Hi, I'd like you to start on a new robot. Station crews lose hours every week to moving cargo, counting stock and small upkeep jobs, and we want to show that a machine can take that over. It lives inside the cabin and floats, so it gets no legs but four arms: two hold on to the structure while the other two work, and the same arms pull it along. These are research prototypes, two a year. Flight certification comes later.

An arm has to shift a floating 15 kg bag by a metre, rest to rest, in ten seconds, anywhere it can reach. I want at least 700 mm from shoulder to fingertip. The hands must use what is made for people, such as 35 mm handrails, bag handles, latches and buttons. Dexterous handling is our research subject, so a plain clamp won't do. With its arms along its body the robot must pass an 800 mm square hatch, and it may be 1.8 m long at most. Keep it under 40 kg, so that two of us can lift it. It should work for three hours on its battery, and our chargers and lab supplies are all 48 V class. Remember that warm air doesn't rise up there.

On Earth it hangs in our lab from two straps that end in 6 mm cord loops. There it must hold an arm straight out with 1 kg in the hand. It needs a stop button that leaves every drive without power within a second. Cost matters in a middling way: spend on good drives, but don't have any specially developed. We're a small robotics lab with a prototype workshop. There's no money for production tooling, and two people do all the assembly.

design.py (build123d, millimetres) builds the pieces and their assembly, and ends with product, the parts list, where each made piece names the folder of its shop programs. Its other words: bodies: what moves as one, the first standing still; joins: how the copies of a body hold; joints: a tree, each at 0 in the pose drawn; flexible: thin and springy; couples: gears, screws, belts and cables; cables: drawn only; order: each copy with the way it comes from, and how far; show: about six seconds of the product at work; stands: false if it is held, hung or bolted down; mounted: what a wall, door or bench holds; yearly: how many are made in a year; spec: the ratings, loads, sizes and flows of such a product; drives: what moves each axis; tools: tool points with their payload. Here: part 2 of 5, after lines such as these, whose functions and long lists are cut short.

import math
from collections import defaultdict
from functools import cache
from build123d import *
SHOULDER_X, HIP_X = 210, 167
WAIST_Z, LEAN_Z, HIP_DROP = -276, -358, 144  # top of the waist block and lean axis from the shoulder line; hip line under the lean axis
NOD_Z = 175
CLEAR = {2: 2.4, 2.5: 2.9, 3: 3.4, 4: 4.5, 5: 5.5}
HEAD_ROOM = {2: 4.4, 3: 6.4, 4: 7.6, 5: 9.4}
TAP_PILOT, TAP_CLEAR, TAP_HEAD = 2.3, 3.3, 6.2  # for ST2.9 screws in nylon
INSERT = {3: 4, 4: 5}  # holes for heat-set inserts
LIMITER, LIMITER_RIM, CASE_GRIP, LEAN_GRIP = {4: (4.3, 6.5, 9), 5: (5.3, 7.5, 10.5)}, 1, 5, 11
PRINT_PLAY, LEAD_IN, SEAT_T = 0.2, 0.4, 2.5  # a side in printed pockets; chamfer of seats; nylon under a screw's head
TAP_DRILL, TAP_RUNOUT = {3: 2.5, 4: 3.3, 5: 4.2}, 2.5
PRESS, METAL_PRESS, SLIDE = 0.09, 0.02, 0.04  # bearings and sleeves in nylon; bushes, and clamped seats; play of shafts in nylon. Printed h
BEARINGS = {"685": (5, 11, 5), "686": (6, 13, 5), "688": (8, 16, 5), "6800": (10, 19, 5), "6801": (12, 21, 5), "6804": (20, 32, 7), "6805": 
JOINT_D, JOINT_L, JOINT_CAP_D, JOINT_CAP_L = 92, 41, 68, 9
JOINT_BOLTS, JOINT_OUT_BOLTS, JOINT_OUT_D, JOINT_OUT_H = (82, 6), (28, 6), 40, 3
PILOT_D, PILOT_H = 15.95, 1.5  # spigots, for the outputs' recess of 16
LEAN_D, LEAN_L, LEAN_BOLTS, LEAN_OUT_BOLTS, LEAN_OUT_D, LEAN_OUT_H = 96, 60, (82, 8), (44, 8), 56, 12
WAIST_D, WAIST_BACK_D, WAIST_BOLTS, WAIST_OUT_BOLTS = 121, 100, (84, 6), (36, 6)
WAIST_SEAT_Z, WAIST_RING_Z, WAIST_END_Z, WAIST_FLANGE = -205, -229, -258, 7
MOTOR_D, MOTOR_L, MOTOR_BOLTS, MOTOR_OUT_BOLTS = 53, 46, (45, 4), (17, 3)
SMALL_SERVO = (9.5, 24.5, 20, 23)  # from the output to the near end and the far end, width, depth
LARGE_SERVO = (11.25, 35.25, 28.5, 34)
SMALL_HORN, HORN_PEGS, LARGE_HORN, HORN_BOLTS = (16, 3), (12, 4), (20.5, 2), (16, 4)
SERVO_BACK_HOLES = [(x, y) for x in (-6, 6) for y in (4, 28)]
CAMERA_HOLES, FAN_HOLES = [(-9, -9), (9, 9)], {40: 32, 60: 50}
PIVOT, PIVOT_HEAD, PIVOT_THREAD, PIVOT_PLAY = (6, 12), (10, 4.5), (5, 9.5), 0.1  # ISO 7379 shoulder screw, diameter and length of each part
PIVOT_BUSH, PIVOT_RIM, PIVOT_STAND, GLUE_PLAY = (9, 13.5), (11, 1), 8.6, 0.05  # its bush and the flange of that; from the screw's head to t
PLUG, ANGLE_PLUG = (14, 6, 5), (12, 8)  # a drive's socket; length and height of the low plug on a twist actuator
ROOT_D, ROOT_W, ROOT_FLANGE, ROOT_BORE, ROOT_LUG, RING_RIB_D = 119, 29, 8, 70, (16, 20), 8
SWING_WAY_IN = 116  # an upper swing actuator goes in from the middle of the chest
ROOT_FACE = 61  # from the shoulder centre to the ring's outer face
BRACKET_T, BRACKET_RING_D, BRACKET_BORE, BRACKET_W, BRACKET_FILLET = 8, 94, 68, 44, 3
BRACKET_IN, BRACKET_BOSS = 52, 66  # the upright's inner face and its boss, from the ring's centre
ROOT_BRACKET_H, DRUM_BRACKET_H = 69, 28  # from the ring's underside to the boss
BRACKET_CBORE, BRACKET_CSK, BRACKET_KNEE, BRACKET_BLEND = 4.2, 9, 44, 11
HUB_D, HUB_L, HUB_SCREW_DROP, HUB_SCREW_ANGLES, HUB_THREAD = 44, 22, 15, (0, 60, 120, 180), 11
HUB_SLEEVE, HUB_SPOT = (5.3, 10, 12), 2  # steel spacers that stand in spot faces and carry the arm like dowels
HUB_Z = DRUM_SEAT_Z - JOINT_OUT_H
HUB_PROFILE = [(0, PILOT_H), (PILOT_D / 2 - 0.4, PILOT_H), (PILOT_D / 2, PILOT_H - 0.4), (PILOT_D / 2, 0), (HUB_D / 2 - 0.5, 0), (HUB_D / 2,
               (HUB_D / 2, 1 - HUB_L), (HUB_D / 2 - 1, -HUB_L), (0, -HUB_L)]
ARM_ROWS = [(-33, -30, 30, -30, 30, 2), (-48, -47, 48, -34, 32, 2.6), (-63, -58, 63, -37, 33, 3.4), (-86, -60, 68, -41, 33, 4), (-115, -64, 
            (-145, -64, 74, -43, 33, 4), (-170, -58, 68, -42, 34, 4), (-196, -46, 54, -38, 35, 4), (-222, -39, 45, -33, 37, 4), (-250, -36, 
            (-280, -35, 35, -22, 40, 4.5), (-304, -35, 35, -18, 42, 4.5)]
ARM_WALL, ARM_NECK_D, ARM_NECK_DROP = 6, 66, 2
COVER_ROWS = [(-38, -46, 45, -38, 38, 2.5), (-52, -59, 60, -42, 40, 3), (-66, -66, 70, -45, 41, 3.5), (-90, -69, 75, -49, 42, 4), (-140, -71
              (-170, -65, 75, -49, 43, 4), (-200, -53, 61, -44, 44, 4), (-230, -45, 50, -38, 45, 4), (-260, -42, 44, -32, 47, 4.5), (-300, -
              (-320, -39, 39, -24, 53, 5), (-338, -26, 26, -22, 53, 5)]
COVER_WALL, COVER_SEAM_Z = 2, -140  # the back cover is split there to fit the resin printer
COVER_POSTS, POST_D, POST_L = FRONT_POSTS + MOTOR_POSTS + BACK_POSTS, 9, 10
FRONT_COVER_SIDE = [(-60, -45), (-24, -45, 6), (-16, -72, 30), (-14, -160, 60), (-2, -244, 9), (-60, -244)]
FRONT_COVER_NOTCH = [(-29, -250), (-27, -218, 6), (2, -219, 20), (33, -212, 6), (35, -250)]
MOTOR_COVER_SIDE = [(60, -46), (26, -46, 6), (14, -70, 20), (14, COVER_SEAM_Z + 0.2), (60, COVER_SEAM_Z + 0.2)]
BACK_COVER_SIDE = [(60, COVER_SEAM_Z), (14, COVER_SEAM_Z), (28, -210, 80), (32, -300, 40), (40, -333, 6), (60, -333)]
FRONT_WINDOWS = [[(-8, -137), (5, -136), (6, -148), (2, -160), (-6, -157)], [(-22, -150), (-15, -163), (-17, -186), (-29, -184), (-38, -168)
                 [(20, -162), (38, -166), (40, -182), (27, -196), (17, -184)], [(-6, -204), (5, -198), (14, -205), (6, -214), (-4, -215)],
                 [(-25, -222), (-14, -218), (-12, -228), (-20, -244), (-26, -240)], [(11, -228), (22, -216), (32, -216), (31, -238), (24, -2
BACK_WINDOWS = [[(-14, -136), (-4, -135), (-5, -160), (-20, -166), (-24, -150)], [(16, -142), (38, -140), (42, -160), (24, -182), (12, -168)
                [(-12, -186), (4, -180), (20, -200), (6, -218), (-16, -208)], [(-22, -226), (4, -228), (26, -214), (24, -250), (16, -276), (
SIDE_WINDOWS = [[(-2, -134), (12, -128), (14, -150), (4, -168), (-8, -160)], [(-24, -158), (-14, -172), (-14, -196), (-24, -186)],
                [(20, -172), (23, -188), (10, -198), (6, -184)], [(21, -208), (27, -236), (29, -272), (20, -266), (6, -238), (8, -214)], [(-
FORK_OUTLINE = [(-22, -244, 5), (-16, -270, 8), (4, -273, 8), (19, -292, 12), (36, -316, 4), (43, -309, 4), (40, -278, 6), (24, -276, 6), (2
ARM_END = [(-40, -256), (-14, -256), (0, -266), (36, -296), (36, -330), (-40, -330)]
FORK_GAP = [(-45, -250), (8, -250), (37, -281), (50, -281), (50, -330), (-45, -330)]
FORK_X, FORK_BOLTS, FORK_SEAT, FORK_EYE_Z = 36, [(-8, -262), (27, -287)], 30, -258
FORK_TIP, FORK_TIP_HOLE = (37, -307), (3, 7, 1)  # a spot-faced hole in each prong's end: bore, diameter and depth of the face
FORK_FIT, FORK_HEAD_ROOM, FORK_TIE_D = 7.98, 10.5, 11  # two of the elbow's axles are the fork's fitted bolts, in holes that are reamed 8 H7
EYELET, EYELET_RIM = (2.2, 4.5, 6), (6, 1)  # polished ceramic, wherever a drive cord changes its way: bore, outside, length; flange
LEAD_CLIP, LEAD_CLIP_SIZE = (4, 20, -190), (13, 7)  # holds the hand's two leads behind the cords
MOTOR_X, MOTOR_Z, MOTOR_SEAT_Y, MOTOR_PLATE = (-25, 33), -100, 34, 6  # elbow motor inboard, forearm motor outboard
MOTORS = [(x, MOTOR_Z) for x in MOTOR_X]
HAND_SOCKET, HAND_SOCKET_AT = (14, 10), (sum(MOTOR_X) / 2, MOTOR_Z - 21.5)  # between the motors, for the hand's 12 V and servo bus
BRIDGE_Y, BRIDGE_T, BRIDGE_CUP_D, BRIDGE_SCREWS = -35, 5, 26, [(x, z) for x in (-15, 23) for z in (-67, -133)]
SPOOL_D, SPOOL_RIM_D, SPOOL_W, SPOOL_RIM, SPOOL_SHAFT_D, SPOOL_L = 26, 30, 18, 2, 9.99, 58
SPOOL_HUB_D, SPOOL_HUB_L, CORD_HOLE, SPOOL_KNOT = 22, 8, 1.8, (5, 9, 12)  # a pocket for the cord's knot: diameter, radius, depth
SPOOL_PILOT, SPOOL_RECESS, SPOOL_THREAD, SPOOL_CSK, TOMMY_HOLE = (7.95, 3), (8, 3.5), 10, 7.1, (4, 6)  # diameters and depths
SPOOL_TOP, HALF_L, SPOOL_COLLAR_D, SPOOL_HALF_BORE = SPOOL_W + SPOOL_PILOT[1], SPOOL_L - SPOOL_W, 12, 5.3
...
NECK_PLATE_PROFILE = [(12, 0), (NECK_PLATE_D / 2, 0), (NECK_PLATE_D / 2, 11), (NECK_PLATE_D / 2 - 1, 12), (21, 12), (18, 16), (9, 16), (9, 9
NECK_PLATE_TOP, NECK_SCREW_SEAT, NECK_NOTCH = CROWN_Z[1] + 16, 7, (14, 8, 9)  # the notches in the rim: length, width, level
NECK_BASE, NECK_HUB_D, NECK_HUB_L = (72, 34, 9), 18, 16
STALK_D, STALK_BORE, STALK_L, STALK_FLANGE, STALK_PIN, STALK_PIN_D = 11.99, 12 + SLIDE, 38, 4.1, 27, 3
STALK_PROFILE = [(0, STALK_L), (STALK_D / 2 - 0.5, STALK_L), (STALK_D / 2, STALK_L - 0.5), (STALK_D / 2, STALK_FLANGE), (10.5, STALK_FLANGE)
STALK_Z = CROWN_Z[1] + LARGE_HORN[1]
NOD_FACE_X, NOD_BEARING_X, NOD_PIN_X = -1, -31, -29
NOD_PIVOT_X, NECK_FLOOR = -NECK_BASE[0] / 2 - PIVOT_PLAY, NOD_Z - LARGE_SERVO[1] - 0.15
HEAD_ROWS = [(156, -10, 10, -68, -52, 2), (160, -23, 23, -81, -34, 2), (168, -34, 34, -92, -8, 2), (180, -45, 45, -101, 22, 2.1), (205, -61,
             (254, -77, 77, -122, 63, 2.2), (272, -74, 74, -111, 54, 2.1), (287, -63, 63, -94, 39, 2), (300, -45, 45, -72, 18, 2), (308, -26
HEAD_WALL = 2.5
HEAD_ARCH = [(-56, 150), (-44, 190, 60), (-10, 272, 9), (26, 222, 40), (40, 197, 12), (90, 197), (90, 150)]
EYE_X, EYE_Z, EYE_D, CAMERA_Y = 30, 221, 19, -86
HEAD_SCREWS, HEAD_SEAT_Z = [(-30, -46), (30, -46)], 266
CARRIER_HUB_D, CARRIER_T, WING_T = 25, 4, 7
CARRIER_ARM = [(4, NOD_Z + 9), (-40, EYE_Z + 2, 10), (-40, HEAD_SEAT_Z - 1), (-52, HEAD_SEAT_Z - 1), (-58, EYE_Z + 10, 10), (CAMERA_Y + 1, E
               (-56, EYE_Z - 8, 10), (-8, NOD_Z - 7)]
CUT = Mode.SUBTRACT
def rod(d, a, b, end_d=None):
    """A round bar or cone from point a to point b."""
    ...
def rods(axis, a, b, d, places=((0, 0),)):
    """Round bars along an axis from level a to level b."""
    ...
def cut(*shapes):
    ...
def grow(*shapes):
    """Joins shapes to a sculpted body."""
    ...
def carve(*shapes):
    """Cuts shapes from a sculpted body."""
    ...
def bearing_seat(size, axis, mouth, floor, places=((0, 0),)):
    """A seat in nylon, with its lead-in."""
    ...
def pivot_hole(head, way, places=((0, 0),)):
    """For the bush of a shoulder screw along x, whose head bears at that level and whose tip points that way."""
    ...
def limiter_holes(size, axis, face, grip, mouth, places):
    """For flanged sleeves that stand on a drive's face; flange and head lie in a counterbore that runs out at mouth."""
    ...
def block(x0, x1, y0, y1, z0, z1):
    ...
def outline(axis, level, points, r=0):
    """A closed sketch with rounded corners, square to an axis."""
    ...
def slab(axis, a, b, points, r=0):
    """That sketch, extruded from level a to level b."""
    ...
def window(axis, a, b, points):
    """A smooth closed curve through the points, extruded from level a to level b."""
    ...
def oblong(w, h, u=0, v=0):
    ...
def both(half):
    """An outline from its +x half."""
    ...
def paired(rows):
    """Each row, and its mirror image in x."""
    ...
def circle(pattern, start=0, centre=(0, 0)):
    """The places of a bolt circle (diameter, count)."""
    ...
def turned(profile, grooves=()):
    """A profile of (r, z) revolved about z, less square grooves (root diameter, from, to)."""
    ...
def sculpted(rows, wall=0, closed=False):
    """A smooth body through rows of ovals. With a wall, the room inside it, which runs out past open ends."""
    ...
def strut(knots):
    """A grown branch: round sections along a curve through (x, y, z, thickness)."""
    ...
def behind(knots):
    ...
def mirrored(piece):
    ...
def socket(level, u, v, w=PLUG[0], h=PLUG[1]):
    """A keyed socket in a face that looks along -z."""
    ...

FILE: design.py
@cache
def make_shoulder_screw(length):
    d, (head_d, head_h), (thread, thread_l) = PIVOT[0], PIVOT_HEAD, PIVOT_THREAD
    r = d / 2 - 0.01
    with BuildPart() as part:
        add(turned([(0, head_h), (head_d / 2 - 0.5, head_h), (head_d / 2, head_h - 0.5), (head_d / 2, 0), (r, 0), (r, -length), (thread / 2, -length), (thread / 2, -length - thread_l),
                    (0, -length - thread_l)]))
        cut(slab("Z", 2, head_h, circle((3.5, 6))))
    return part.part


@cache
def make_sleeve(bore, outside, z0, z1):
    """An insert, a spacer or a bearing ring."""
    return turned([(bore / 2, z0), (outside / 2, z0), (outside / 2, z1), (bore / 2, z1)])


@cache
def make_limiter(size, grip):
    bore, outside, flange = LIMITER[size]
    return turned([(bore / 2, 0), (flange / 2, 0), (flange / 2, grip + LIMITER_RIM), (bore / 2, grip + LIMITER_RIM)], [(outside, 0, grip)])


@cache
def make_eyelet():
    """Its flange lies on z = 0; the bore is bell-mouthed at both ends."""
    (bore, outside, length), (rim, height) = EYELET, EYELET_RIM
    with BuildPart() as part:
        with BuildSketch(Plane.XZ):
            with BuildLine():
                bell = ThreePointArc((outside / 2 - 0.4, height), (bore / 2, (height - length) / 2), (outside / 2 - 0.4, -length))
                Polyline(bell @ 1, (outside / 2, -length), (outside / 2, 0), (rim / 2, 0), (rim / 2, height), bell @ 0)
            make_face()
        revolve(axis=Axis.Z)
    return part.part


@cache
def make_angle_plug():
    """Its lead leaves along +y."""
    (w, h, _), (length, height) = PLUG, ANGLE_PLUG
    with BuildPart() as part:
        add([socket(0, 0, 0), slab("Z", -height, 0, oblong(w, length, 0, (length - h) / 2), 1)])
    return part.part


@cache
def make_hand_socket():
    """Snaps into the motor plate, whose outer face is z = 0; the crimped contacts of the hand's leads click in from behind."""
    (w, h), back = HAND_SOCKET, -MOTOR_PLATE - 2.5
    barb = [(w / 2 - 0.4, -MOTOR_PLATE - 0.1), (w / 2 + PRINT_PLAY + 0.5, -MOTOR_PLATE - 0.1), (w / 2, back), (w / 2 - 0.4, back)]
    with BuildPart() as part:
        add([slab("Z", back, 10, oblong(w, h)), slab("Z", 0, 1.5, oblong(w + 2, h + 2), 1)])
        add([slab("Y", -2, 2, [(side * x, z) for x, z in barb]) for side in (1, -1)])
        cut(socket(10 - PLUG[2], 0, 0, w - 1.6, h - 1.6), slab("Z", back, -0.5, oblong(w - 1.6, h - 1.6)))
        cut([block(-w, w, way * 2, way * 2.6, back, -0.5) for way in (1, -1)])  # these free the latches
    return part.part


def make_bearing(size, ring=None):
    bore, outside, width = BEARINGS[size]
    parting = bore + 0.32 * (outside - bore)
    return make_sleeve(*{None: (bore, outside), "inner": (bore, parting), "outer": (parting + 0.3, outside)}[ring], 0, width)


@cache
def make_pin(d, length):
    """A pin, stud or nipple; the grooves that raise the last half of the neck's ISO 8741 pin are left off"""
    return turned([(0, 0), (0.4 * d, 0), (d / 2, d / 10), (d / 2, length - d / 10), (0.4 * d, length), (0, length)])


@cache
def make_circlip():
    with BuildPart() as part:
        add(make_sleeve(TWIST_GROOVES[2][0], 29.5, 0, 1.2))
        cut(block(0, 20, -1.5, 1.5, 0, 2))
    return part.part


def drive_case(d, length, cap, bolts, start, thread, out_d, ribs):
    """A flat actuator's case: mounting face on z = 0, driver cap and sockets behind."""
    cap_d, cap_l = cap
    with BuildPart() as part:
        add(turned([(0, 0), (d / 2 - 0.5, 0), (d / 2, -0.5), (d / 2, 1 - length), (d / 2 - 1, -length), (cap_d / 2, -length), (cap_d / 2, 1 - length - cap_l),
                    (cap_d / 2 - 1, -length - cap_l), (0, -length - cap_l)], [(d - 1.6, -9 - 6 * k, -8 - 6 * k) for k in range(ribs)]))
        cut(rods("Z", -12, 0, out_d + 0.1), rods("Z", -9, 0, thread, circle(bolts, start)), *(socket(-length - cap_l, u, cap_d / 5) for u in (-8, 8)))
    return part.part


def drive_output(d, height, bolts, start, thread):
    with BuildPart() as part:
        add(turned([(0, -12), (d / 2, -12), (d / 2, height - 0.5), (d / 2 - 0.5, height), (0, height)]))
        cut(rods("Z", height - 10, height, thread, circle(bolts, start)))
        if d >= JOINT_OUT_D:
            cut(rods("Z", height - 2, height, 16))
    return part.part


@cache
def make_joint_actuator():
    return drive_case(JOINT_D, JOINT_L, (JOINT_CAP_D, JOINT_CAP_L), JOINT_BOLTS, 30, 4, JOINT_OUT_D, 5)


@cache
def make_joint_output():
    return drive_output(JOINT_OUT_D, JOINT_OUT_H, JOINT_OUT_BOLTS, 0, 4)


@cache
def make_lean_actuator():
    return drive_case(LEAN_D, LEAN_L - JOINT_CAP_L, (JOINT_CAP_D, JOINT_CAP_L), LEAN_BOLTS, 0, 4, LEAN_OUT_D, 7)


@cache
def make_lean_output():
    return drive_output(LEAN_OUT_D, LEAN_OUT_H, LEAN_OUT_BOLTS, 0, 4)


@cache
def make_cord_motor():
    return drive_case(MOTOR_D, MOTOR_L - 2, (MOTOR_D - 3, 2), MOTOR_BOLTS, 45, 3, 24, 0)


@cache
def make_cord_output():
    return drive_output(24, 3, MOTOR_OUT_BOLTS, 90, 3)


@cache
def make_waist_actuator():
    """Hangs by its back from the torso's bottom ring; z = 0 is that back, the output points along +z."""
    step, length = WAIST_SEAT_Z - WAIST_RING_Z, WAIST_SEAT_Z - WAIST_END_Z
    with BuildPart() as part:
        add(turned([(0, 0), (WAIST_BACK_D / 2 - 1, 0), (WAIST_BACK_D / 2, 1), (WAIST_BACK_D / 2, step + 0.3), (WAIST_D / 2, step + 0.3), (WAIST_D / 2, length), (0, length)]))
        fillet(part.edges().sort_by(Axis.Z)[-1], 9)
        cut(rods("Z", length - 12, length, 70.1), rods("Z", 0, 10, 5, circle(WAIST_BOLTS, 30)), *(socket(0, u, 18) for u in (-8, 8)))
    return part.part


@cache
def make_waist_output():
    length, end = WAIST_SEAT_Z - WAIST_END_Z, WAIST_SEAT_Z - WAIST_Z
    with BuildPart() as part:
        add(turned([(0, length - 12), (35, length - 12), (35, length + 0.5), (45, length + 0.5), (45, end - 3), (25, end - 3), (25, end), (8, end), (8, end - 2), (0, end - 2)]))
        cut(rods("Z", end - 10, end, 5, circle(WAIST_OUT_BOLTS)))
    return part.part


def servo_case(size):
    """A bus servo: output at the origin along +z, body toward +y, bus sockets behind."""
    near, far, width, depth = size
    with BuildPart() as part:
        add(slab("Z", -depth, 0, oblong(width, near + far, 0, (far - near) / 2), 2))
        cut(rods("Z", -4, 0, 8.1), socket(-depth, 0, 15, 5, 10))
        if size == LARGE_SERVO:
            cut(rods("Z", -depth, 6 - depth, 2.5, SERVO_BACK_HOLES))
    return part.part


@cache
def make_finger_servo():
    return servo_case(SMALL_SERVO)


@cache
def make_finger_horn():
    d, h = SMALL_HORN
    with BuildPart() as part:
        add(turned([(0, -4), (4, -4), (4, 0.2), (d / 2, 0.2), (d / 2, h), (0, h)]))
        cut(rods("Z", h - 5, h, 2), rods("Z", h - 2, h, 2.1, circle(HORN_PEGS)))
    return part.part


@cache
def make_large_servo():
    return servo_case(LARGE_SERVO)


@cache
def make_large_horn():
    d, h = LARGE_HORN
    with BuildPart() as part:
        add(turned([(0, -4), (4, -4), (4, 0.1), (d / 2, 0.1), (d / 2, h), (0, h)]))
        cut(rods("Z", 0, h, 2, circle(HORN_BOLTS, 45)), rods("Z", -3, h, 2.5))
    return part.part


def pitch_radius(teeth):
    return teeth * BELT_PITCH / (2 * math.pi)


@cache
def make_belt():
    """Toothed belt along z from the wrist axis up to the servo's; its teeth are left off"""
    span = BELT_SPAN
    lean = math.asin((pitch_radius(WRIST_TEETH) - pitch_radius(DRIVE_TEETH)) / span)
    c, s = math.cos(lean), math.sin(lean)
    with BuildPart() as part:
        for back, mode in ((BELT_T, Mode.ADD), (0, CUT)):
            big, small = (pitch_radius(teeth) - BELT_PITCH_LINE + back for teeth in (WRIST_TEETH, DRIVE_TEETH))
            with BuildSketch(Plane.YZ):
                with BuildLine():
                    ThreePointArc((big * c, big * s), (0, -big), (-big * c, big * s))
                    Line((-big * c, big * s), (-small * c, span + small * s))
                    ThreePointArc((-small * c, span + small * s), (0, span + small), (small * c, span + small * s))
                    Line((small * c, span + small * s), (big * c, big * s))
                make_face()
            extrude(amount=BELT_W / 2, both=True, mode=mode)
    return part.part


@cache
def make_fan(size, depth):
    with BuildPart() as part:
        add(slab("Z", 0, depth, oblong(size, size), 3))
        cut(rods("Z", 0, depth, size - 3), rods("Z", 0, depth, 3.4, oblong(FAN_HOLES[size], FAN_HOLES[size])))
        add(rods("Z", 0, depth - 0.5, size / 2.2))
        with PolarLocations(0, 2):
            Box(size - 2, 1.5, 1, align=(Align.CENTER, Align.CENTER, Align.MIN), rotation=(0, 0, 45))
        with Locations((0, 0, depth / 2 + 0.4)), PolarLocations(size / 3, 7):
            Box(size / 4, depth, 0.7, rotation=(35, 0, 0))
    return part.part


@cache
def make_camera():
    """Board camera with an M12 lens, looking along +z."""
    with BuildPart() as part:
        add(slab("Z", 0, 6, oblong(24, 24), 2))
        add(turned([(0, 6), (7, 6), (7, 21), (6, 22), (4.5, 22), (3, 23), (0, 23.5)]))
        cut(rods("Z", 0, 5, 2, CAMERA_HOLES), socket(0, 0, 0, 9, 5))
    return part.part


@cache
def make_battery():
    w, d, h = BATTERY
    with BuildPart() as part:
        add(slab("Z", 0, d, oblong(w, h), 5))
        cut([slab("Y", -h / 2, 6 - h / 2, oblong(width, height, x, depth)) for x, depth, width, height in BATTERY_SOCKETS])
    return part.part


def module_holes(name):
    """Where a flanged module's screws stand, from its middle."""
    w, h = MODULES[name][3:5]
    return [(0, way * (h / 2 + 4)) for way in (1, -1)] if h > 40 else [(way * (w / 2 + 4), 0) for way in (1, -1)]


def module_screws(name):
    """The same places in the torso, as x, z."""
    return [(MODULES[name][0] + u, MODULES[name][1] + v) for u, v in module_holes(name)]


def module_sockets(name):
    """Where its sockets lie along its upper edge."""
    count = MODULES[name][6]
    return [SOCKET_PITCH * (k - (count - 1) / 2) for k in range(count)]


@cache
def make_module(name):
    w, h, depth = MODULES[name][3:6]
    with BuildPart() as part:
        add(slab("Z", 0, depth, oblong(w, h), 2))
        add(slab("Z", 0, MODULE_FLANGE, oblong(w - 6, h + 16) if h > 40 else oblong(w + 16, h), 2))
        cut(rods("Z", 0, MODULE_FLANGE, CLEAR[3], module_holes(name)))
        cut([block(x - 5, x + 5, h / 2 - 7, h / 2 - 2, depth - 4, depth) for x in module_sockets(name)])
        if h > 40:
            cut([block(x - 1.2, x + 1.2, -h / 2, h / 2 - 10, depth - 8, depth) for x in range(5 - w // 2, w // 2 - 3, 6)])
    return part.part


@cache
def make_stop_button():
    """Mushroom button for a hole of 22; the panel's face is z = 0."""
    return turned([(0, -32), (10.5, -32), (10.5, -12), (11, -12), (11, 0), (15, 0), (15, 5), (8, 5), (8, 12), (19, 12), (19, 17), (12, 22), (0, 23)])


@cache
def make_charge_socket():
    with BuildPart() as part:
        add(turned([(0, -16), (8, -16), (8, 0), (10, 0), (10, 3), (0, 3)]))
        cut(slab("Z", -8, 3, [(-4, -4), (2, -4), (4, -2), (4, 4), (-4, 4)]))
    return part.part


@cache
def make_main_switch():
    return turned([(0, -20), (8, -20), (8, 0), (9, 0), (9, 1.5), (6, 1.5), (6, 1), (0, 1)])


@cache
def make_fuse_holder():
    """For a hole of 16; its cap turns out with a coin, and brings the fuse with it."""
    with BuildPart() as part:
        add(turned([(0, -FUSE_L), (5.5, -FUSE_L), (5.5, -14), (8, -14), (8, 0), (9.5, 0), (9.5, 2), (6, 2), (6, 4), (0, 4)]))
        cut(block(-6, 6, -0.8, 0.8, 2.5, 4))
    return part.part


@cache
def make_battery_pad():
    return slab("Z", 0, BATTERY_PAD[2], oblong(*BATTERY_PAD[:2]), 5)


@cache
def make_grommet(hole):
    inner, outer = hole / 2 - GROMMET_WALL, hole / 2 + GROMMET_WALL
    return turned([(inner, -GROMMET_LIP), (outer, -GROMMET_LIP), (outer, TRAY_T + GROMMET_LIP), (inner, TRAY_T + GROMMET_LIP)], [(hole, 0, TRAY_T)])


@cache
def make_panel_nut(d):
    with BuildPart() as part:
        add(slab("Z", 0, 4, circle((d + 8, 6))))
        cut(rods("Z", 0, 4, d))
    return part.part


# ================================================================ torso, waist and pelvis
def root_ring(face, z, way_in):
    """The +x ring that takes a swing actuator, with its lug, and what is cut from it."""
    seat, axis, holes = face - ROOT_FLANGE, [(0, z)], circle(JOINT_BOLTS, 0, (0, z))
    ring = rods("X", face - ROOT_W, face, ROOT_D, axis)
    lug = slab("X", face - 16, face - 8, oblong(*ROOT_LUG, 0, z - ROOT_D / 2 - 5), 2)
    pocket = rods("X", seat - way_in, seat, JOINT_D + 2 * PRINT_PLAY, axis) + rods("X", seat, face + 4, ROOT_BORE, axis)
    screws = limiter_holes(4, "X", seat, CASE_GRIP, face + 1, holes)
    flush = block(face, face + 9, -70, 70, z - 80, z + 70)
    return [*ring, lug], [*pocket, *screws, flush]


def chest_sheet(front, depth):
    """The chest plate's side curve as a sheet that starts so far in front of it."""
    with BuildPart() as sheet:
        with BuildSketch(Plane.YZ):
            with BuildLine():
                outer = Spline([(y - front, z) for y, z in CHEST_CURVE])
                inner = Spline([(y - front + depth, z) for y, z in CHEST_CURVE])
                Line(outer @ 0, inner @ 0)
                Line(outer @ 1, inner @ 1)
            make_face()
        extrude(amount=100, both=True)
    return sheet.part


def chest_shape(gap=0):
    """The chest plate from the front, with its two tabs."""
    x, z, _ = CHEST_SCREWS[1]
    tab = [(x - 24 - gap, z + 16), (x, z - 8 - gap, 4), (x + 8 + gap, z, 4), (x - 16, z + 24 + gap)]
    plate = slab("Y", -100, 0, both([(u + gap, v + math.copysign(gap, v), r) for u, v, r in CHEST_OUTLINE]))
    return plate.fuse(slab("Y", -100, 0, tab), slab("Y", -100, 0, [(-p[0], *p[1:]) for p in tab])).clean()


def torso_half():
    """Shoulder ring, yoke and branches of the +x side."""
    face, (lug_x, lug_y, lug_z), (slot_w, slot_depth) = SHOULDER_X - ROOT_FACE, STRAP_LUG, STRAP_SLOT
    ring, ring_cuts = root_ring(face, 0, SWING_WAY_IN)
    shared = [COLLAR_STRUT, TOP_STRUT, *LINK_STRUTS]
    with BuildPart() as half:
        add(ring)
        add(rods("X", face - 19, face - 5, RING_RIB_D, [p for p in circle((ROOT_D + 1, 8)) if p[1] > -ROOT_D / 2]))  # ribs round the ring
        add(slab("Y", -5, 5, YOKE_WEB))
        grow(slab("Y", 37, 41, SHOULDER_WEB))
        add(slab("X", lug_x - SHEAVE_SEAT, lug_x + SHEAVE_SEAT, [(lug_y - 15, 60), (lug_y + 15, 60), (lug_y + 12, lug_z + 8, 7), (lug_y - 12, lug_z + 8, 7)]))  # strap lug
        for knots in [*shared, *map(behind, shared), *FRONT_STRUTS, SIDE_STRUT, *BACK_STRUTS]:
            grow(strut(knots))
        for x, z, y in CHEST_SCREWS:  # bosses for the chest plate and the back cover
            grow(rods("Y", y, y + 16, 11, [(x + 1, z)]), rods("Y", -y, -y - 16, 11, [(x + 1, z)]))
        carve(ring_cuts, rods("X", lug_x - 20, lug_x + 20, PIVOT[0] + SLIDE, [(lug_y, lug_z)]))
        carve(block(lug_x - slot_w / 2, lug_x + slot_w / 2, lug_y - 20, lug_y + 20, lug_z - slot_depth, lug_z + 20))  # the cord loop is laid in from above
    return half.part


@cache
def make_torso_frame():
    (low, top), (near, far, width, depth) = CROWN_Z, LARGE_SERVO
    half, waist_bolts, posts = torso_half(), circle(WAIST_BOLTS, 30), paired(CHEST_SCREWS)
    waist_seat = rods("Z", WAIST_RING_Z - 9, WAIST_SEAT_Z, WAIST_BACK_D + 2 * PRINT_PLAY) + rods("Z", WAIST_RING_Z - 9, WAIST_RING_Z, WAIST_D + 19)
    waist_screws = limiter_holes(5, "Z", WAIST_SEAT_Z, WAIST_FLANGE, WAIST_SEAT_Z + 30, waist_bolts)
    plug_window = slab("Z", WAIST_SEAT_Z, WAIST_SEAT_Z + 8, oblong(40, 44, 0, -6), 8)
    neck_seat = rods("Z", top, top + 9, CROWN_D + 20)
    servo_pocket = slab("Z", top - depth, top + 1, oblong(width + 2 * PRINT_PLAY, near + far + 2 * PRINT_PLAY, 0, (far - near) / 2), 2)
    lead_notch = slab("Z", low - 9, top + 1, oblong(NECK_LEAD_W, 3 * NECK_LEAD_W, 0, NECK_LEAD_Y + NECK_LEAD_W), 4)  # open behind: the leads are laid in with their plugs on
    lead_ways = [slab("Z", low - 1, top, oblong(12, 16, 0, 16), 2), lead_notch, *rods("Y", -50, -38, 6, [(0, top - 8)])]
    inserts = rods("Z", top - 8, top + 1, INSERT[3], NECK_SCREWS) + rods("Y", TRAY_Y - 9, TRAY_Y, INSERT[4], TRAY_SCREWS)
    cover_inserts = [rod(INSERT[3], (x, way * (y - 3), z), (x, way * (y + 8), z)) for x, z, y in posts for way in (1, -1)]
    with BuildPart() as part:
        add(rods("Z", low, top, CROWN_D) + rods("Z", WAIST_RING_Z, WAIST_SEAT_Z + WAIST_FLANGE, WAIST_D))  # crown and bottom ring
        add([slab("Y", TRAY_Y - 10, TRAY_Y, oblong(12, 24, x, z + math.copysign(6, z)), 2) for x, z in TRAY_SCREWS])  # lugs for the tray
        add([Rot(0, 0, way * CROWN_BOSS_ANGLE) * slab("Y", -CROWN_D / 2 - CROWN_BOSS[2], 0, oblong(*CROWN_BOSS[:2], 0, top - 9), 1.5) for way in (1, -1)])
        grow(half, half.mirror(Plane.YZ))
        carve(chest_sheet(20, 20 + CHEST_T + 0.4) & chest_shape(0.6))  # rebate for the chest plate
        carve(waist_seat, waist_screws, plug_window, neck_seat, servo_pocket, lead_ways, inserts)
        carve(cover_inserts, [rod(10, (x, -y, z), (x, 20 - y, z)) for x, z, y in posts])  # sockets for the back cover's posts
        grow([rod(8, (x, y, z), (x, y + 3, z)) - rod(INSERT[3], (x, y, z), (x, y + 3, z)) for x, z, y in posts])  # pads under the chest plate
    return part.part


@cache
def make_chest_plate():
    with BuildPart() as part:
        add(chest_sheet(0, CHEST_T))
        add(chest_shape(), mode=Mode.INTERSECT)
        for x, z, y in paired(CHEST_SCREWS):  # each screw's seat, its hole and counterbore, and room for the frame's pad
            add(rod(8, (x, y - SEAT_T, z), (x, y, z)))
            cut(rod(CLEAR[3], (x, y - 9, z), (x, y + 1, z)), rod(HEAD_ROOM[3], (x, y - 9, z), (x, y - SEAT_T, z)), rod(8.6, (x, y, z), (x, y + 3, z)))
    return part.part


def back_tub(wall=0):
    """The back cover's outside; with a wall, the room in it."""
    rim, back = BACK_Y
    with BuildPart() as tub:
        with BuildSketch(Plane.XZ.offset(-rim)):
            add(Face(outline("Z", 0, both(BACK_OUTLINE)[::-1])))
            if wall:
                offset(amount=-wall)
        extrude(amount=rim + wall - back)
        fillet(tub.faces().sort_by(Axis.Y)[-1].edges(), BACK_EDGE - wall)
    return tub.part

@cache
def make_back_cover():
    """Tub over the electronics, with the fan, the brake chopper, the stop button, the main switch, the charging socket and the stop circuit's fuse"""
    (rim, back), (fan_x, fan_z) = BACK_Y, BACK_FAN_AT
    fan_holes = oblong(FAN_HOLES[BACK_FAN[0]], FAN_HOLES[BACK_FAN[0]], fan_x, fan_z)
    with BuildPart() as part:
        add(back_tub())
        cut(back_tub(BACK_WALL))
        add(rods("Y", back - BACK_FAN_BOSS, back - 2, 7, fan_holes) + rods("Y", back - CHOPPER_BOSS, back - 2, 7, module_screws("Brake chopper")))
        for x, z, y in paired(CHEST_SCREWS):  # hollow posts, and the rim relieved round them
            post = rod(9.4, (x, -y, z), (x, back - 5, z))
            add(post)
            cut(rod(CLEAR[3], (x, -y, z), (x, back, z)), rod(HEAD_ROOM[3], (x, SEAT_T - y, z), (x, back, z)))
            if -y > rim:
                cut(block(x - 12, x + 12, rim - 1, -y, z - 12, z + 12))
        cut(rods("Y", back - 4, back, STOP_D + 0.3, [STOP_AT]), rods("Y", back - 4, back, CHARGE_D + 0.3, [CHARGE_AT, SWITCH_AT, FUSE_AT]))
        cut(rods("Y", back - CHOPPER_BOSS, back - 1.2, TAP_PILOT, fan_holes + module_screws("Brake chopper")))
        cut([slab("Y", back - 4, back, oblong(42, VENT_W, fan_x, fan_z + 7 * k), 1.9) for k in range(-3, 4)])  # fan outlet
        cut([slab("Y", back - 4, back, oblong(36, VENT_W, x, z), 1.9) for x, z in BACK_VENTS])
    return part.part


def tray_threads():
    """The tray's M3 holes, as x, z."""
    boards = [(x, level + y) for level in POWER_BOARD_Z for x, y in POWER_BOARD_HOLES]
    modules = [p for name in TRAY_MODULES for p in module_screws(name)]
    return CAGE_SCREWS + boards + modules


def flat_plate(outline_face, thickness, holes):
    """A flat piece with round holes, given as (diameter, places)."""
    with BuildPart() as part:
        with BuildSketch():
            add(outline_face)
            for d, points in holes:
                with Locations(points):
                    Circle(d / 2, mode=CUT)
        extrude(amount=thickness)
    return part.part


@cache
def make_tray():
    """Flat, with the torso's z along its y"""
    return flat_plate(Face(outline("Z", 0, both(TRAY_OUTLINE)[::-1])), TRAY_T, [(CLEAR[4], TRAY_SCREWS), *((d, [(x, z)]) for x, z, d in TRAY_PORTS), (3, tray_threads())])


@cache
def make_power_board():
    return flat_plate(Face(outline("Z", 0, oblong(*POWER_BOARD))), BOARD_T, [(BOARD_HOLE, POWER_BOARD_HOLES)])


@cache
def make_servo_power_board():
    return flat_plate(Face(outline("Z", 0, oblong(*POWER_BOARD))), BOARD_T, [(BOARD_HOLE, POWER_BOARD_HOLES), (TERMINAL_HOLE, TERMINALS)])


@cache
def make_hand_board():
    return flat_plate(Face(outline("Z", 0, oblong(*HAND_BOARD))), BOARD_T, [(BOARD_HOLE, HAND_BOARD_HOLES)])


@cache
def make_battery_cage():
    """Holds the pack to the tray"""
    w, d, h = BATTERY[0], BATTERY[1] + BATTERY_PAD[2], BATTERY[2]
    front, rim = TRAY_Y - d - CAGE_WALL, 2 * (CAGE_WALL + PRINT_PLAY)
    with BuildPart() as part:
        add(slab("Y", front, TRAY_Y, oblong(CAGE_W, h + rim, 0, BATTERY_Z), 2))  # upright strap
        add(slab("Y", front, TRAY_Y - 20, oblong(w + rim, 40, 0, BATTERY_Z), 2))  # cross strap
        add(slab("Y", TRAY_Y - CAGE_FLANGE, TRAY_Y, oblong(CAGE_W, h + 27, 0, BATTERY_Z), 4))
        cut(slab("Y", TRAY_Y - d, TRAY_Y, oblong(w + 2 * PRINT_PLAY, h + 2 * PRINT_PLAY, 0, BATTERY_Z)))
        cut(rods("Y", TRAY_Y - CAGE_FLANGE, TRAY_Y, CLEAR[3], CAGE_SCREWS))
        cut([slab("Y", front, front + 3, oblong(52, 42, 0, BATTERY_Z + way * 44), 8) for way in (1, -1)])  # windows
    return part.part


def block_brow():
    """The raised pad on the waist block's front, with its hollow lower edge."""
    with BuildPart() as brow:
        add(slab("Y", -BLOCK / 2 - BROW_T, 1 - BLOCK / 2, both(BLOCK_BROW)))
        cut(rods("Y", -BLOCK, 0, BROW_ARC_D))
        chamfer(brow.faces().sort_by(Axis.Y)[0].edges(), BROW_T - 0.5)
    return brow.part


@cache
def make_waist_block():
    """An upturned U round the lean actuator, which goes in from below."""
    half, inner, lean_bolts = BLOCK / 2, BLOCK / 2 - BLOCK_WALL, circle(LEAN_BOLTS)
    with BuildPart() as part:
        add(slab("Y", -half, half, [(-half, BLOCK_TOP, 3), (half, BLOCK_TOP, 3), (half, -half, half), (-half, -half, half)]))
        chamfer(part.faces().filter_by(Axis.Y).edges(), 1)
        add(rods("Z", BLOCK_TOP, BLOCK_TOP + PILOT_H, PILOT_D - PRINT_PLAY))
        add(rod(72, (0, -half, 0), (0, -half - 3, 0), 66))  # boss round the lean output
        add(block_brow())
        cut(slab("X", -half, half, oblong(2 * inner, 2 * BLOCK_ARCH), 5), block(6 - inner, inner - 6, -inner, inner, 0, BLOCK_TOP - BLOCK_ROOF))
        cut(rods("Y", -half - 4, 0, LEAN_OUT_D + 1))
        cut(limiter_holes(4, "Y", -inner, CASE_GRIP, -half - 4, lean_bolts))
        cut(rods("Y", -half - BROW_T, half, CLEAR[5], paired([BLOCK_HOLE])), rods("Y", 0, half, BLOCK_PORT[2], [BLOCK_PORT[:2]]))
        cut(rods("Z", 0, BLOCK_TOP, CLEAR[5], circle(WAIST_OUT_BOLTS)))
        cut(bearing_seat("6804", "Y", half, half - BEARINGS["6804"][2]), rods("Y", 0, half, BEARINGS["6804"][1] - 5))
    return part.part


@cache
def make_spreader_plate():
    """Keeps the waist output's screws from sinking into the block"""
    return flat_plate(Face(Wire.make_circle(SPREADER[0] / 2)), SPREADER[2], [(SPREADER[1], [(0, 0)]), (CLEAR[5], circle(WAIST_OUT_BOLTS))])


def pelvis_plate(way, shape):
    """The front (-1) or back (1) plate on the lean axis."""
    with BuildPart() as plate:
        add([*rods("Y", way * PELVIS_IN, way * PELVIS_OUT, PELVIS_BOSS_D), slab("Y", way * PELVIS_IN, way * PELVIS_OUT, both(shape))])
        fillet(plate.faces().sort_by(Axis.Y)[0 if way < 0 else -1].edges(), 3)
    return plate.part


@cache
def make_pelvis():
    ring, ring_cuts = root_ring(HIP_X - ROOT_FACE, -HIP_DROP, JOINT_L + JOINT_CAP_L + 6)
    ties, bolts = paired(PELVIS_TIES), circle(LEAN_OUT_BOLTS)
    dimple = Solid.make_sphere(22, Plane((0, -PELVIS_OUT - 17, -60)))
    lean_screws = limiter_holes(4, "Y", -PELVIS_IN, LEAN_GRIP, -PELVIS_OUT - 2, bolts)
    stub_seat = rods("Y", 0, PELVIS_OUT + 2, STUB_BORE) + rods("Y", PELVIS_OUT, PELVIS_OUT + 9, STUB_FLANGE[0] + 2)
    stub_inserts = rods("Y", PELVIS_OUT - 9, PELVIS_OUT, INSERT[4], circle(STUB_BOLTS, 45))
    with BuildPart() as half:
        add(ring)
        for knots in (PELVIS_FRONT[0], PELVIS_BACK[0]):
            grow(strut(knots))
        carve(ring_cuts)
    with BuildPart() as part:
        add([pelvis_plate(-1, PELVIS_FRONT_PLATE), pelvis_plate(1, PELVIS_BACK_PLATE)])
        add(rods("Y", BLOCK / 2 + 0.5, PELVIS_IN, STUB_BORE + 3))  # keeps the bearing in its seat
        grow(half.part, half.part.mirror(Plane.YZ))
        for knots in PELVIS_FRONT[1:] + PELVIS_BACK[1:]:  # all but the last of these cross the middle
            for side in (1, -1):
                grow(strut([(side * x, y + side * 0.2, z, d) for x, y, z, d in knots]))
        grow([slab("Y", y - 2, y + 2, oblong(9, 21, x, z + 6), 4.4) for x, y, z in ties])  # eyes for cable ties
        carve(ring_cuts, [shape.mirror(Plane.YZ) for shape in ring_cuts], [rod(4, (x, y - 3, z), (x, y + 3, z)) for x, y, z in ties], dimple, lean_screws, stub_seat, stub_inserts)
    return part.part


@cache
def make_lean_stub():
    """Carries the pelvis in the bearing behind the lean actuator"""
    with BuildPart() as part:
        add(turned(STUB_PROFILE))
        with PolarLocations(STUB_BOLTS[0] / 2, STUB_BOLTS[1], 45):
            Hole(CLEAR[4] / 2)
    return part.part


# ================================================================ neck and head
@cache
def make_neck_plate():
    top = CROWN_Z[1]
    with BuildPart() as part:
        add(turned([(r, top + z) for r, z in NECK_PLATE_PROFILE]))
        cut(bearing_seat("6801", "Z", NECK_BEARING_Z, NECK_BEARING_Z + BEARINGS["6801"][2]))
        cut(rods("Z", top, NECK_PLATE_TOP, CLEAR[3], NECK_SCREWS), rods("Z", top + NECK_SCREW_SEAT, NECK_PLATE_TOP, HEAD_ROOM[3], NECK_SCREWS))
        with PolarLocations(NECK_PLATE_D / 2, 4):
            cut(slab("Z", top + NECK_NOTCH[2], NECK_PLATE_TOP, oblong(*NECK_NOTCH[:2]), 3.9))
    return part.part


@cache
def make_neck_stalk():
    with BuildPart() as part:
        add(turned(STALK_PROFILE))
        with PolarLocations(HORN_BOLTS[0] / 2, HORN_BOLTS[1], 45):
            Hole(CLEAR[2] / 2)
        with Locations(Plane.XZ * Pos(0, STALK_PIN)):
            Hole(STALK_PIN_D / 2)
    return part.part


@cache
def make_neck_bracket():
    """A U on the stalk: the nod servo on one side, the bearing on the other."""
    width, depth = LARGE_SERVO[2:]
    floor, wall, (w, d, t) = NECK_FLOOR, NOD_FACE_X + depth, NECK_BASE
    cheek = [(-d / 2, floor), (d / 2, floor), (d / 2, NOD_Z - 14, 6), (10, NOD_Z + 11, 8), (-10, NOD_Z + 11, 8), (-d / 2, NOD_Z - 14, 6)]
    with BuildPart() as part:
        add([slab("Z", floor - t, floor, oblong(w, d), 2), *rods("Z", floor - NECK_HUB_L, floor - t, NECK_HUB_D)])
        add(slab("X", 18, wall + 3, [(-18, floor - t), (18, floor - t), (18, NOD_Z + 15), (-18, NOD_Z + 15)], 3))  # servo's cheek
        add(slab("X", -w / 2, NOD_PIN_X - 0.5, cheek))  # bearing's cheek
        add(block(NOD_PIN_X - 1, NOD_FACE_X - 1, d / 2 - 4, d / 2, floor, NOD_Z - 13))  # back wall
        cut(block(17, wall, -width / 2 - PRINT_PLAY, width / 2 + PRINT_PLAY, floor, NOD_Z + 20))  # servo pocket
        cut(block(10, 18, -18, 18, floor - 10, floor - 4), block(wall, wall + 3, -4, 4, NOD_Z - 22, NOD_Z - 8))  # notch and window for the leads
        cut(rods("Y", -18, -12, TAP_PILOT, [(24, floor - 2.5)]))  # hole in the cheek's front
        cut(rods("X", wall, wall + 3, CLEAR[2.5], [(x, NOD_Z - y) for x, y in SERVO_BACK_HOLES]))
        cut(rods("Z", floor - NECK_HUB_L, floor, STALK_BORE), rods("Y", -18, 18, STALK_PIN_D, [(0, STALK_Z + STALK_PIN)]))
        cut(bearing_seat("686", "X", -w / 2, NOD_BEARING_X, [(0, NOD_Z)]), rods("X", NOD_BEARING_X, NOD_PIN_X, 10.5, [(0, NOD_Z)]))
    return part.part


@cache
def make_head_carrier():
    """Hub on the nod servo, camera bar and two wings for the mask"""
    horn, axis, eyes = NOD_FACE_X - LARGE_HORN[1], [(0, NOD_Z)], paired([(EYE_X, EYE_Z)])
    bolts = circle(HORN_BOLTS, 45, axis[0])
    with BuildPart() as part:
        add([*rods("X", NOD_PIVOT_X + PIVOT_STAND, horn, CARRIER_HUB_D, axis), slab("X", -14, horn - 2, CARRIER_ARM)])
        add(slab("Y", CAMERA_Y, CAMERA_Y + CARRIER_T, oblong(86, 26, 0, EYE_Z), 5))  # camera bar
        add(slab("Z", HEAD_SEAT_Z - WING_T, HEAD_SEAT_Z, oblong(72, 14, 0, HEAD_SCREWS[0][1]), 5))  # wings
        cut(rods("X", NOD_PIN_X, horn, CLEAR[2], bolts), rods("X", NOD_PIN_X, horn - STALK_FLANGE, HEAD_ROOM[2], bolts))
        cut(pivot_hole(NOD_PIVOT_X, 1, axis))
        cut(rods("Y", CAMERA_Y, CAMERA_Y + CARRIER_T, CLEAR[2], [(x + u, z + v) for x, z in eyes for u, v in CAMERA_HOLES]))
        cut(rods("Y", CAMERA_Y, CAMERA_Y + CARRIER_T, 12, eyes))  # for the cameras' plugs
        cut(rods("Z", HEAD_SEAT_Z - WING_T, HEAD_SEAT_Z, TAP_CLEAR, HEAD_SCREWS))
    return part.part


def pivot_bush_profile():
    (d, length), (rim, height) = PIVOT_BUSH, PIVOT_RIM
    return [(0, length), (d / 2 - LEAD_IN, length), (d / 2, length - LEAD_IN), (d / 2, 0), (rim / 2, 0), (rim / 2, -height), (0, -height)]


@cache
def make_pivot_bush():
    """Seat and thread for the shoulder screw of a wrist or of the nod, in one piece that is glued in up to its flange"""
    with BuildPart() as part:
        add(turned(pivot_bush_profile()))
        Hole(PIVOT_THREAD[0] / 2)  # M5
        cut(rods("Z", -PIVOT_RIM[1], PIVOT[1] - PIVOT_STAND, PIVOT[0]))
    return part.part


@cache
def make_head_shell():
    posts = rods("Z", HEAD_SEAT_Z, HEAD_ROWS[-1][0] + 8, 8, HEAD_SCREWS)
    with BuildPart() as part:
        add(sculpted(HEAD_ROWS))
        cut(sculpted(HEAD_ROWS, HEAD_WALL, closed=True).cut(*posts))
        cut(slab("X", -90, 90, HEAD_ARCH), rods("Y", -130, -90, EYE_D, paired([(EYE_X, EYE_Z)])))  # open sides, and the eyes
        cut(rods("Z", HEAD_SEAT_Z, HEAD_SEAT_Z + 11, TAP_PILOT, HEAD_SCREWS))
    return part.part


# ================================================================ shoulder
def bracket_outline():
    """The ring and the foot of the upright, anticlockwise: the ring runs from the last point round to the first."""
    half, back = BRACKET_W / 2, BRACKET_IN + BRACKET_T
    lean = math.atan2(BRACKET_KNEE, half) - math.acos(BRACKET_RING_D / 2 / math.hypot(BRACKET_KNEE, half))
    return both([(BRACKET_RING_D / 2 * math.cos(lean), BRACKET_RING_D / 2 * math.sin(lean)), (half, BRACKET_KNEE), (half, back)])


def shoulder_bracket(height, counterbored):
    """An angle: the ring takes one actuator's case, the boss on the upright goes on the output of the one before."""
    half, back = BRACKET_W / 2, BRACKET_IN + BRACKET_T
    with BuildPart() as part:
        with BuildSketch() as ring:
            Circle(BRACKET_RING_D / 2)
            Polygon(*bracket_outline(), align=None)
            fillet([v for v in ring.vertices() if abs(v.Y - BRACKET_KNEE) < 0.01], BRACKET_BLEND)
            Circle(BRACKET_BORE / 2, mode=CUT)
        extrude(amount=BRACKET_T)
        add(slab("Y", BRACKET_IN, back, [(-half, 0), (half, 0), (half, height + half, half), (-half, height + half, half)]))
        fillet([e for e in part.edges().filter_by(Axis.X) if (e.center() - Vector(0, BRACKET_IN, BRACKET_T)).length < 0.01], BRACKET_FILLET)
        add([*rods("Y", back, BRACKET_BOSS, JOINT_OUT_D, [(0, height)]), *rods("Y", BRACKET_BOSS, BRACKET_BOSS + PILOT_H, PILOT_D, [(0, height)])])
        chamfer(part.edges().sort_by(Axis.Y)[-1], 0.3)
        with Locations(Plane.XY.offset(BRACKET_T)), Locations(circle(JOINT_BOLTS, 30)):
            if counterbored:
                CounterBoreHole(CLEAR[4] / 2, HEAD_ROOM[4] / 2, BRACKET_CBORE, BRACKET_T)
            else:
                Hole(CLEAR[4] / 2, BRACKET_T)
        with Locations(Plane.XZ.offset(-BRACKET_IN)), Locations(circle(JOINT_OUT_BOLTS, 0, (0, height))):
            CounterSinkHole(CLEAR[4] / 2, BRACKET_CSK / 2, BRACKET_BOSS - BRACKET_IN, 90)
    return part.part


@cache
def make_root_bracket():
    return shoulder_bracket(ROOT_BRACKET_H, True)


@cache
def make_drum_bracket():
    return shoulder_bracket(DRUM_BRACKET_H, False)


def radial(angle, r, z):
    return (r * math.cos(math.radians(angle)), r * math.sin(math.radians(angle)), z)


@cache
def make_arm_hub():
    with BuildPart() as part:
        add(turned(HUB_PROFILE))
        with PolarLocations(JOINT_OUT_BOLTS[0] / 2, JOINT_OUT_BOLTS[1], 30):
            Hole(CLEAR[4] / 2)
        for angle in HUB_SCREW_ANGLES:
            cut(tapped(5, radial(angle, HUB_D / 2, -HUB_SCREW_DROP), radial(angle, -1, 0), HUB_THREAD))
            cut(rod(HUB_SLEEVE[1] + SLIDE, radial(angle, HUB_D / 2 - HUB_SPOT, -HUB_SCREW_DROP), radial(angle, HUB_D, -HUB_SCREW_DROP)))
    return part.part


def tapped(d, at, way, thread):
    """A blind thread with the tap drill's hole beyond it."""
    at, way, core = Vector(at), Vector(way), TAP_DRILL[d]
    return [rod(d, at - way, at + way * thread), rod(core, at, at + way * (thread + TAP_RUNOUT))]


# ================================================================ upper arm
def post_way(y):
    return math.copysign(1, y)


def arm_neck():
    """The socket for the hub, open in front, and what is cut from it."""
    floor, screw_z, mouth, bore = HUB_Z - HUB_L, HUB_Z - HUB_SCREW_DROP, HUB_Z - ARM_NECK_DROP, HUB_D + PRINT_PLAY
    socket_cuts = [*rods("Z", floor, 0, bore), rod(bore, (0, 0, mouth - 0.8), (0, 0, mouth + 0.1), bore + 1.8), *rods("Z", floor - 9, 0, 37), block(-19, 19, -45, 0, floor, 0)]
    holes = [rod(HUB_SLEEVE[1] + SLIDE, radial(a, HUB_D / 2 - 3, screw_z), radial(a, 60, screw_z)) for a in HUB_SCREW_ANGLES]
    return rods("Z", floor - 3, mouth, ARM_NECK_D), socket_cuts + holes


def motor_mount():
    """The plate for both cord motors and the bosses for the bridge, and what is cut from them."""
    plate, middle = MOTOR_SEAT_Y - MOTOR_PLATE, sum(MOTOR_X) / 2
    bolts = [p for motor in MOTORS for p in circle(MOTOR_BOLTS, 45, motor)]
    seat_plate = slab("Y", plate, MOTOR_SEAT_Y, oblong(MOTOR_X[1] - MOTOR_X[0] + 56, 56, middle, MOTOR_Z), 27.9)
    bosses = [slab("Y", BRIDGE_Y, BRIDGE_Y + 10, oblong(10, 19, x, z + math.copysign(4.5, z - MOTOR_Z)), 4.9) for x, z in BRIDGE_SCREWS]
    ribs = [slab("Y", BRIDGE_Y - 6, BRIDGE_Y + 5, oblong(9, 7, x, z - 10), 2) for x, z in BRIDGE_SCREWS if z < MOTOR_Z]
    spool_holes = rods("Y", 0, 40, SPOOL_RIM_D + 2, MOTORS)
    w, h = (size + 2 * PRINT_PLAY for size in HAND_SOCKET)
    socket_hole = [slab("Y", 0, 40, oblong(w, h, *HAND_SOCKET_AT)), slab("Y", 0, plate, oblong(w + 3, h, *HAND_SOCKET_AT))]  # wider behind, for its latches
    motor_screws = rods("Y", 0, 40, CLEAR[3], bolts) + rods("Y", 0, plate, 7, bolts)
    bridge_screws = rods("Y", -60, BRIDGE_Y, 13, BRIDGE_SCREWS) + rods("Y", BRIDGE_Y, BRIDGE_Y + 9, TAP_PILOT, BRIDGE_SCREWS)
    return [seat_plate, *bosses, *ribs], [*spool_holes, *socket_hole, *motor_screws, *bridge_screws]


def arm_fork():
    """Two prongs that two fitted bolts hold to the elbow's knuckle, and what is cut from them."""
    prongs = [slab("X", way * CHEEK_OUT, way * FORK_X, FORK_OUTLINE) for way in (1, -1)]
    gap = slab("X", -CHEEK_OUT - 0.1, CHEEK_OUT + 0.1, FORK_GAP)
    bolts = rods("X", -40, 40, FORK_FIT, FORK_BOLTS) + rods("X", FORK_SEAT, 45, FORK_HEAD_ROOM, FORK_BOLTS) + rods("X", -45, -FORK_SEAT, FORK_HEAD_ROOM, FORK_BOLTS)
    bolts += [rod(FORK_FIT + 2 * LEAD_IN, (way * FORK_SEAT, y, z), (way * (FORK_SEAT - LEAD_IN), y, z), FORK_FIT) for y, z in FORK_BOLTS for way in (1, -1)]
    eyes = paired([(PULLEY_X + 3, CORD_R)])
    bosses = rods("Z", FORK_EYE_Z - 12, FORK_EYE_Z, 9, eyes)
    cord_ways = [*rods("Z", -300, FORK_EYE_Z, EYELET[1] + 2 * GLUE_PLAY, eyes), *rods("Z", FORK_EYE_Z, FORK_EYE_Z + 18, EYELET_RIM[0] + 1, eyes)]
    bore, face, depth = FORK_TIP_HOLE
    tips = rods("X", -FORK_X, FORK_X, bore, [FORK_TIP]) + [rods("X", way * (FORK_X - depth), way * 45, face, [FORK_TIP])[0] for way in (1, -1)]
    return prongs + bosses, [gap, *bolts, *cord_ways, *tips]


def lead_clip():
    """An eye on the back wall for the hand's leads, which are threaded up through it."""
    (x, y, z), (w, d) = LEAD_CLIP, LEAD_CLIP_SIZE
    ring = slab("Z", z - 2, z + 2, oblong(w + 4, d + 4, x, y), 4).cut(slab("Z", z - 2, z + 2, oblong(w, d, x, y), 2))
    return [ring, slab("X", x - 2, x + 2, [(y + d / 2 + 0.5, z - 1.5), (y + d / 2 + 3, z - 1.5), (y + 12, z + 14), (y + 12, z + 24), (y + d / 2 + 0.5, z + 1.5)])]


@cache
def make_left_arm_frame():
    (neck, neck_cuts), (mount, mount_cuts), (fork, fork_cuts) = arm_neck(), motor_mount(), arm_fork()
    pilots = [rod(TAP_PILOT, (x, y + post_way(y), z), (x, y - post_way(y) * POST_L, z)) for x, z, y in COVER_POSTS]
    seats = [rod(POST_D + 1, (x, y, z), (x, y + post_way(y) * 9, z)) for x, z, y in COVER_POSTS]
    with BuildPart() as part:
        add(sculpted(ARM_ROWS))
        cut(sculpted(ARM_ROWS, ARM_WALL))
        carve([window("Y", -60, -12, w) for w in FRONT_WINDOWS], [window("Y", 18, 60, w) for w in BACK_WINDOWS], rods("Y", -60, -12, MOTOR_D + 1, MOTORS))
        carve([window("X", way * 22, way * 90, w) for w in SIDE_WINDOWS for way in (1, -1)])
        carve(slab("X", -60, 60, ARM_END))
        grow(neck, fork, mount, lead_clip())
        grow([rod(POST_D, (x, y, z), (x, y - post_way(y) * POST_L, z)) for x, z, y in COVER_POSTS])
        carve(neck_cuts)
        carve(mount_cuts, pilots, seats)
        carve(bridge_arms(-60, BRIDGE_Y, 9), fork_cuts)
    return part.part


@cache
def make_right_arm_frame():
    return mirrored(make_left_arm_frame())


def bridge_arms(a, b, width):
    """Bars from each spool's bearing to the screws above and below it, and across between the screws."""
    ends = [((x, MOTOR_Z), s) for x, pair in zip(MOTOR_X, (BRIDGE_SCREWS[:2], BRIDGE_SCREWS[2:])) for s in pair] + list(zip(BRIDGE_SCREWS[:2], BRIDGE_SCREWS[2:]))
    bars = []
    for p, q in ends:
        side = Vector(q[1] - p[1], p[0] - q[0]).normalized() * width / 2
        bars.append(slab("Y", a, b, [(e[0] + way * side.X, e[1] + way * side.Y) for e, way in ((p, 1), (q, 1), (q, -1), (p, -1))]))
    return bars


@cache
def make_spool_bridge():
    """Steadies the free ends of both spools; x = 0 lies midway between them."""
    _, seat_d, seat_w = BEARINGS["6800"]
    front, mouth = BRIDGE_Y - BRIDGE_T, BRIDGE_SEAT_Y + seat_w
    with BuildPart() as part, Locations((-sum(MOTOR_X) / 2, 0, 0)):
        add([*bridge_arms(front, BRIDGE_Y, 7), *rods("Y", front, BRIDGE_Y, 11, BRIDGE_SCREWS), *rods("Y", front, mouth, BRIDGE_CUP_D, MOTORS)])
        cut(bearing_seat("6800", "Y", mouth, BRIDGE_SEAT_Y, MOTORS), rods("Y", front, BRIDGE_SEAT_Y, seat_d - 3.5, MOTORS))
        cut(rods("Y", front, BRIDGE_Y, TAP_CLEAR, BRIDGE_SCREWS), rods("Y", front, BRIDGE_Y - SEAT_T, TAP_HEAD, BRIDGE_SCREWS))
    return part.part

@cache
def make_spool():
    """Sits on the motor, and takes one cord of the pair."""
    knot_d, knot_r, _ = SPOOL_KNOT
    with BuildPart() as part:
        add(turned(SPOOL_PROFILE, [SPOOL_GROOVE]))
        with Locations((0, 0, SPOOL_W)), PolarLocations(MOTOR_OUT_BOLTS[0] / 2, MOTOR_OUT_BOLTS[1], 90):
            CounterSinkHole(CLEAR[3] / 2, SPOOL_CSK / 2, SPOOL_W, 90)
        Hole(TAP_DRILL[5] / 2)
        cut(rods("Z", SPOOL_TOP - SPOOL_THREAD, SPOOL_TOP, 5))  # M5
        cut(rods("Z", 0, SPOOL_W, knot_d, [(0, -knot_r)]), rods("Y", -SPOOL_D, -knot_r, CORD_HOLE, [(0, SPOOL_ANCHOR)]))  # the cord's knot lies under the drum, between two screws
    return part.part


@cache
def make_spool_half():
    """Takes the other cord. A tommy bar holds it while the motor draws both tight; the middle screw then clamps it to the spool's face."""
    knot_d, knot_r, knot_depth = SPOOL_KNOT
    with BuildPart() as part:
        add(turned(SPOOL_HALF_PROFILE, [SPOOL_GROOVE]))
        Hole(SPOOL_HALF_BORE / 2)
        cut(rods("Z", 0, SPOOL_RECESS[1], SPOOL_RECESS[0]), rods("Y", SPOOL_HUB_D / 2 - TOMMY_HOLE[1], SPOOL_HUB_D, TOMMY_HOLE[0], [(0, SPOOL_W + SPOOL_HUB_L / 2)]))
        cut(rods("Z", 0, knot_depth, knot_d, [(0, -knot_r)]), rods("Y", -SPOOL_D, -knot_r, CORD_HOLE, [(0, SPOOL_W / 2)]))
    return part.part


@cache
def make_long_spool_half():
    """The same for the elbow, with hub and drum the other way round."""
    knot_d, knot_r, _ = SPOOL_KNOT
    anchor = LONG_DRUM + SPOOL_ANCHOR
    with BuildPart() as part:
        add(turned(LONG_HALF_PROFILE, LONG_HALF_GROOVES))
        Hole(SPOOL_HALF_BORE / 2)
        cut(rods("Z", 0, SPOOL_RECESS[1], SPOOL_RECESS[0]), rods("Y", SPOOL_HUB_D / 2 - TOMMY_HOLE[1], SPOOL_HUB_D, TOMMY_HOLE[0], [(0, SPOOL_W / 2)]))
        cut(rods("Z", anchor - knot_d / 2, LONG_DRUM + SPOOL_W, knot_d, [(0, -knot_r)]), rods("Y", -SPOOL_D, -knot_r, CORD_HOLE, [(0, anchor)]))
    return part.part


@cache
def cover_shell():
    """The smoked skin of the upper arm, with a post for each screw."""
    posts = [rod(POST_D, (x, y, z), (x, 2 * y, z)) for x, z, y in COVER_POSTS]
    holes = [rod(TAP_CLEAR, (x, 0, z), (x, 2 * y, z)) for x, z, y in COVER_POSTS]
    counterbores = [rod(TAP_HEAD, (x, y + COVER_WALL * post_way(y), z), (x, 2 * y, z)) for x, z, y in COVER_POSTS]
    with BuildPart() as shell:
        add(sculpted(COVER_ROWS))
        carve(sculpted(COVER_ROWS, COVER_WALL).cut(*posts))
        carve(holes, counterbores)
    return shell.part


def arm_cover(side_view, *openings):
    """The part of that skin which lies within an outline seen from the side."""
    with BuildPart() as part:
        grow(cover_shell())
        add(slab("X", -90, 90, side_view), mode=Mode.INTERSECT, clean=False)
        if openings:
            carve(*openings)
    return part.part


@cache
def make_left_front_cover():
    return arm_cover(FRONT_COVER_SIDE, slab("Y", -60, 10, FRONT_COVER_NOTCH), slab("Y", -60, 10, oblong(HUB_D, 16, 0, -42), 4))


@cache
def make_left_motor_cover():
    return arm_cover(MOTOR_COVER_SIDE, slab("Y", 0, 60, oblong(MOTOR_X[1] - MOTOR_X[0] + MOTOR_D + 1, MOTOR_D + 1, sum(MOTOR_X) / 2, MOTOR_Z), MOTOR_D / 2))


@cache
def make_left_back_cover():
    return arm_cover(BACK_COVER_SIDE)


@cache
def make_right_front_cover():
    return mirrored(make_left_front_cover())


@cache
def make_right_motor_cover():
    return mirrored(make_left_motor_cover())


@cache
def make_right_back_cover():
    return mirrored(make_left_back_cover())


# ================================================================ elbow
def sheave_places(up):
    """Front and back sheave of the upper (1) or lower (-1) cheeks."""
    return [(-SHEAVE_AT[0], up * SHEAVE_AT[1]), (SHEAVE_AT[0], -up * SHEAVE_AT[1])]


def sheave_lanes(up):
    return CORD_LANES[up < 0:-1:2]


def knot_places():
    """Beside each horn, toward the upper rolling centre."""
    share = 1 - KNOT_REACH / math.hypot(*SHEAVE_AT)
    return [(y * share, z * share) for y, z in sheave_places(1)]
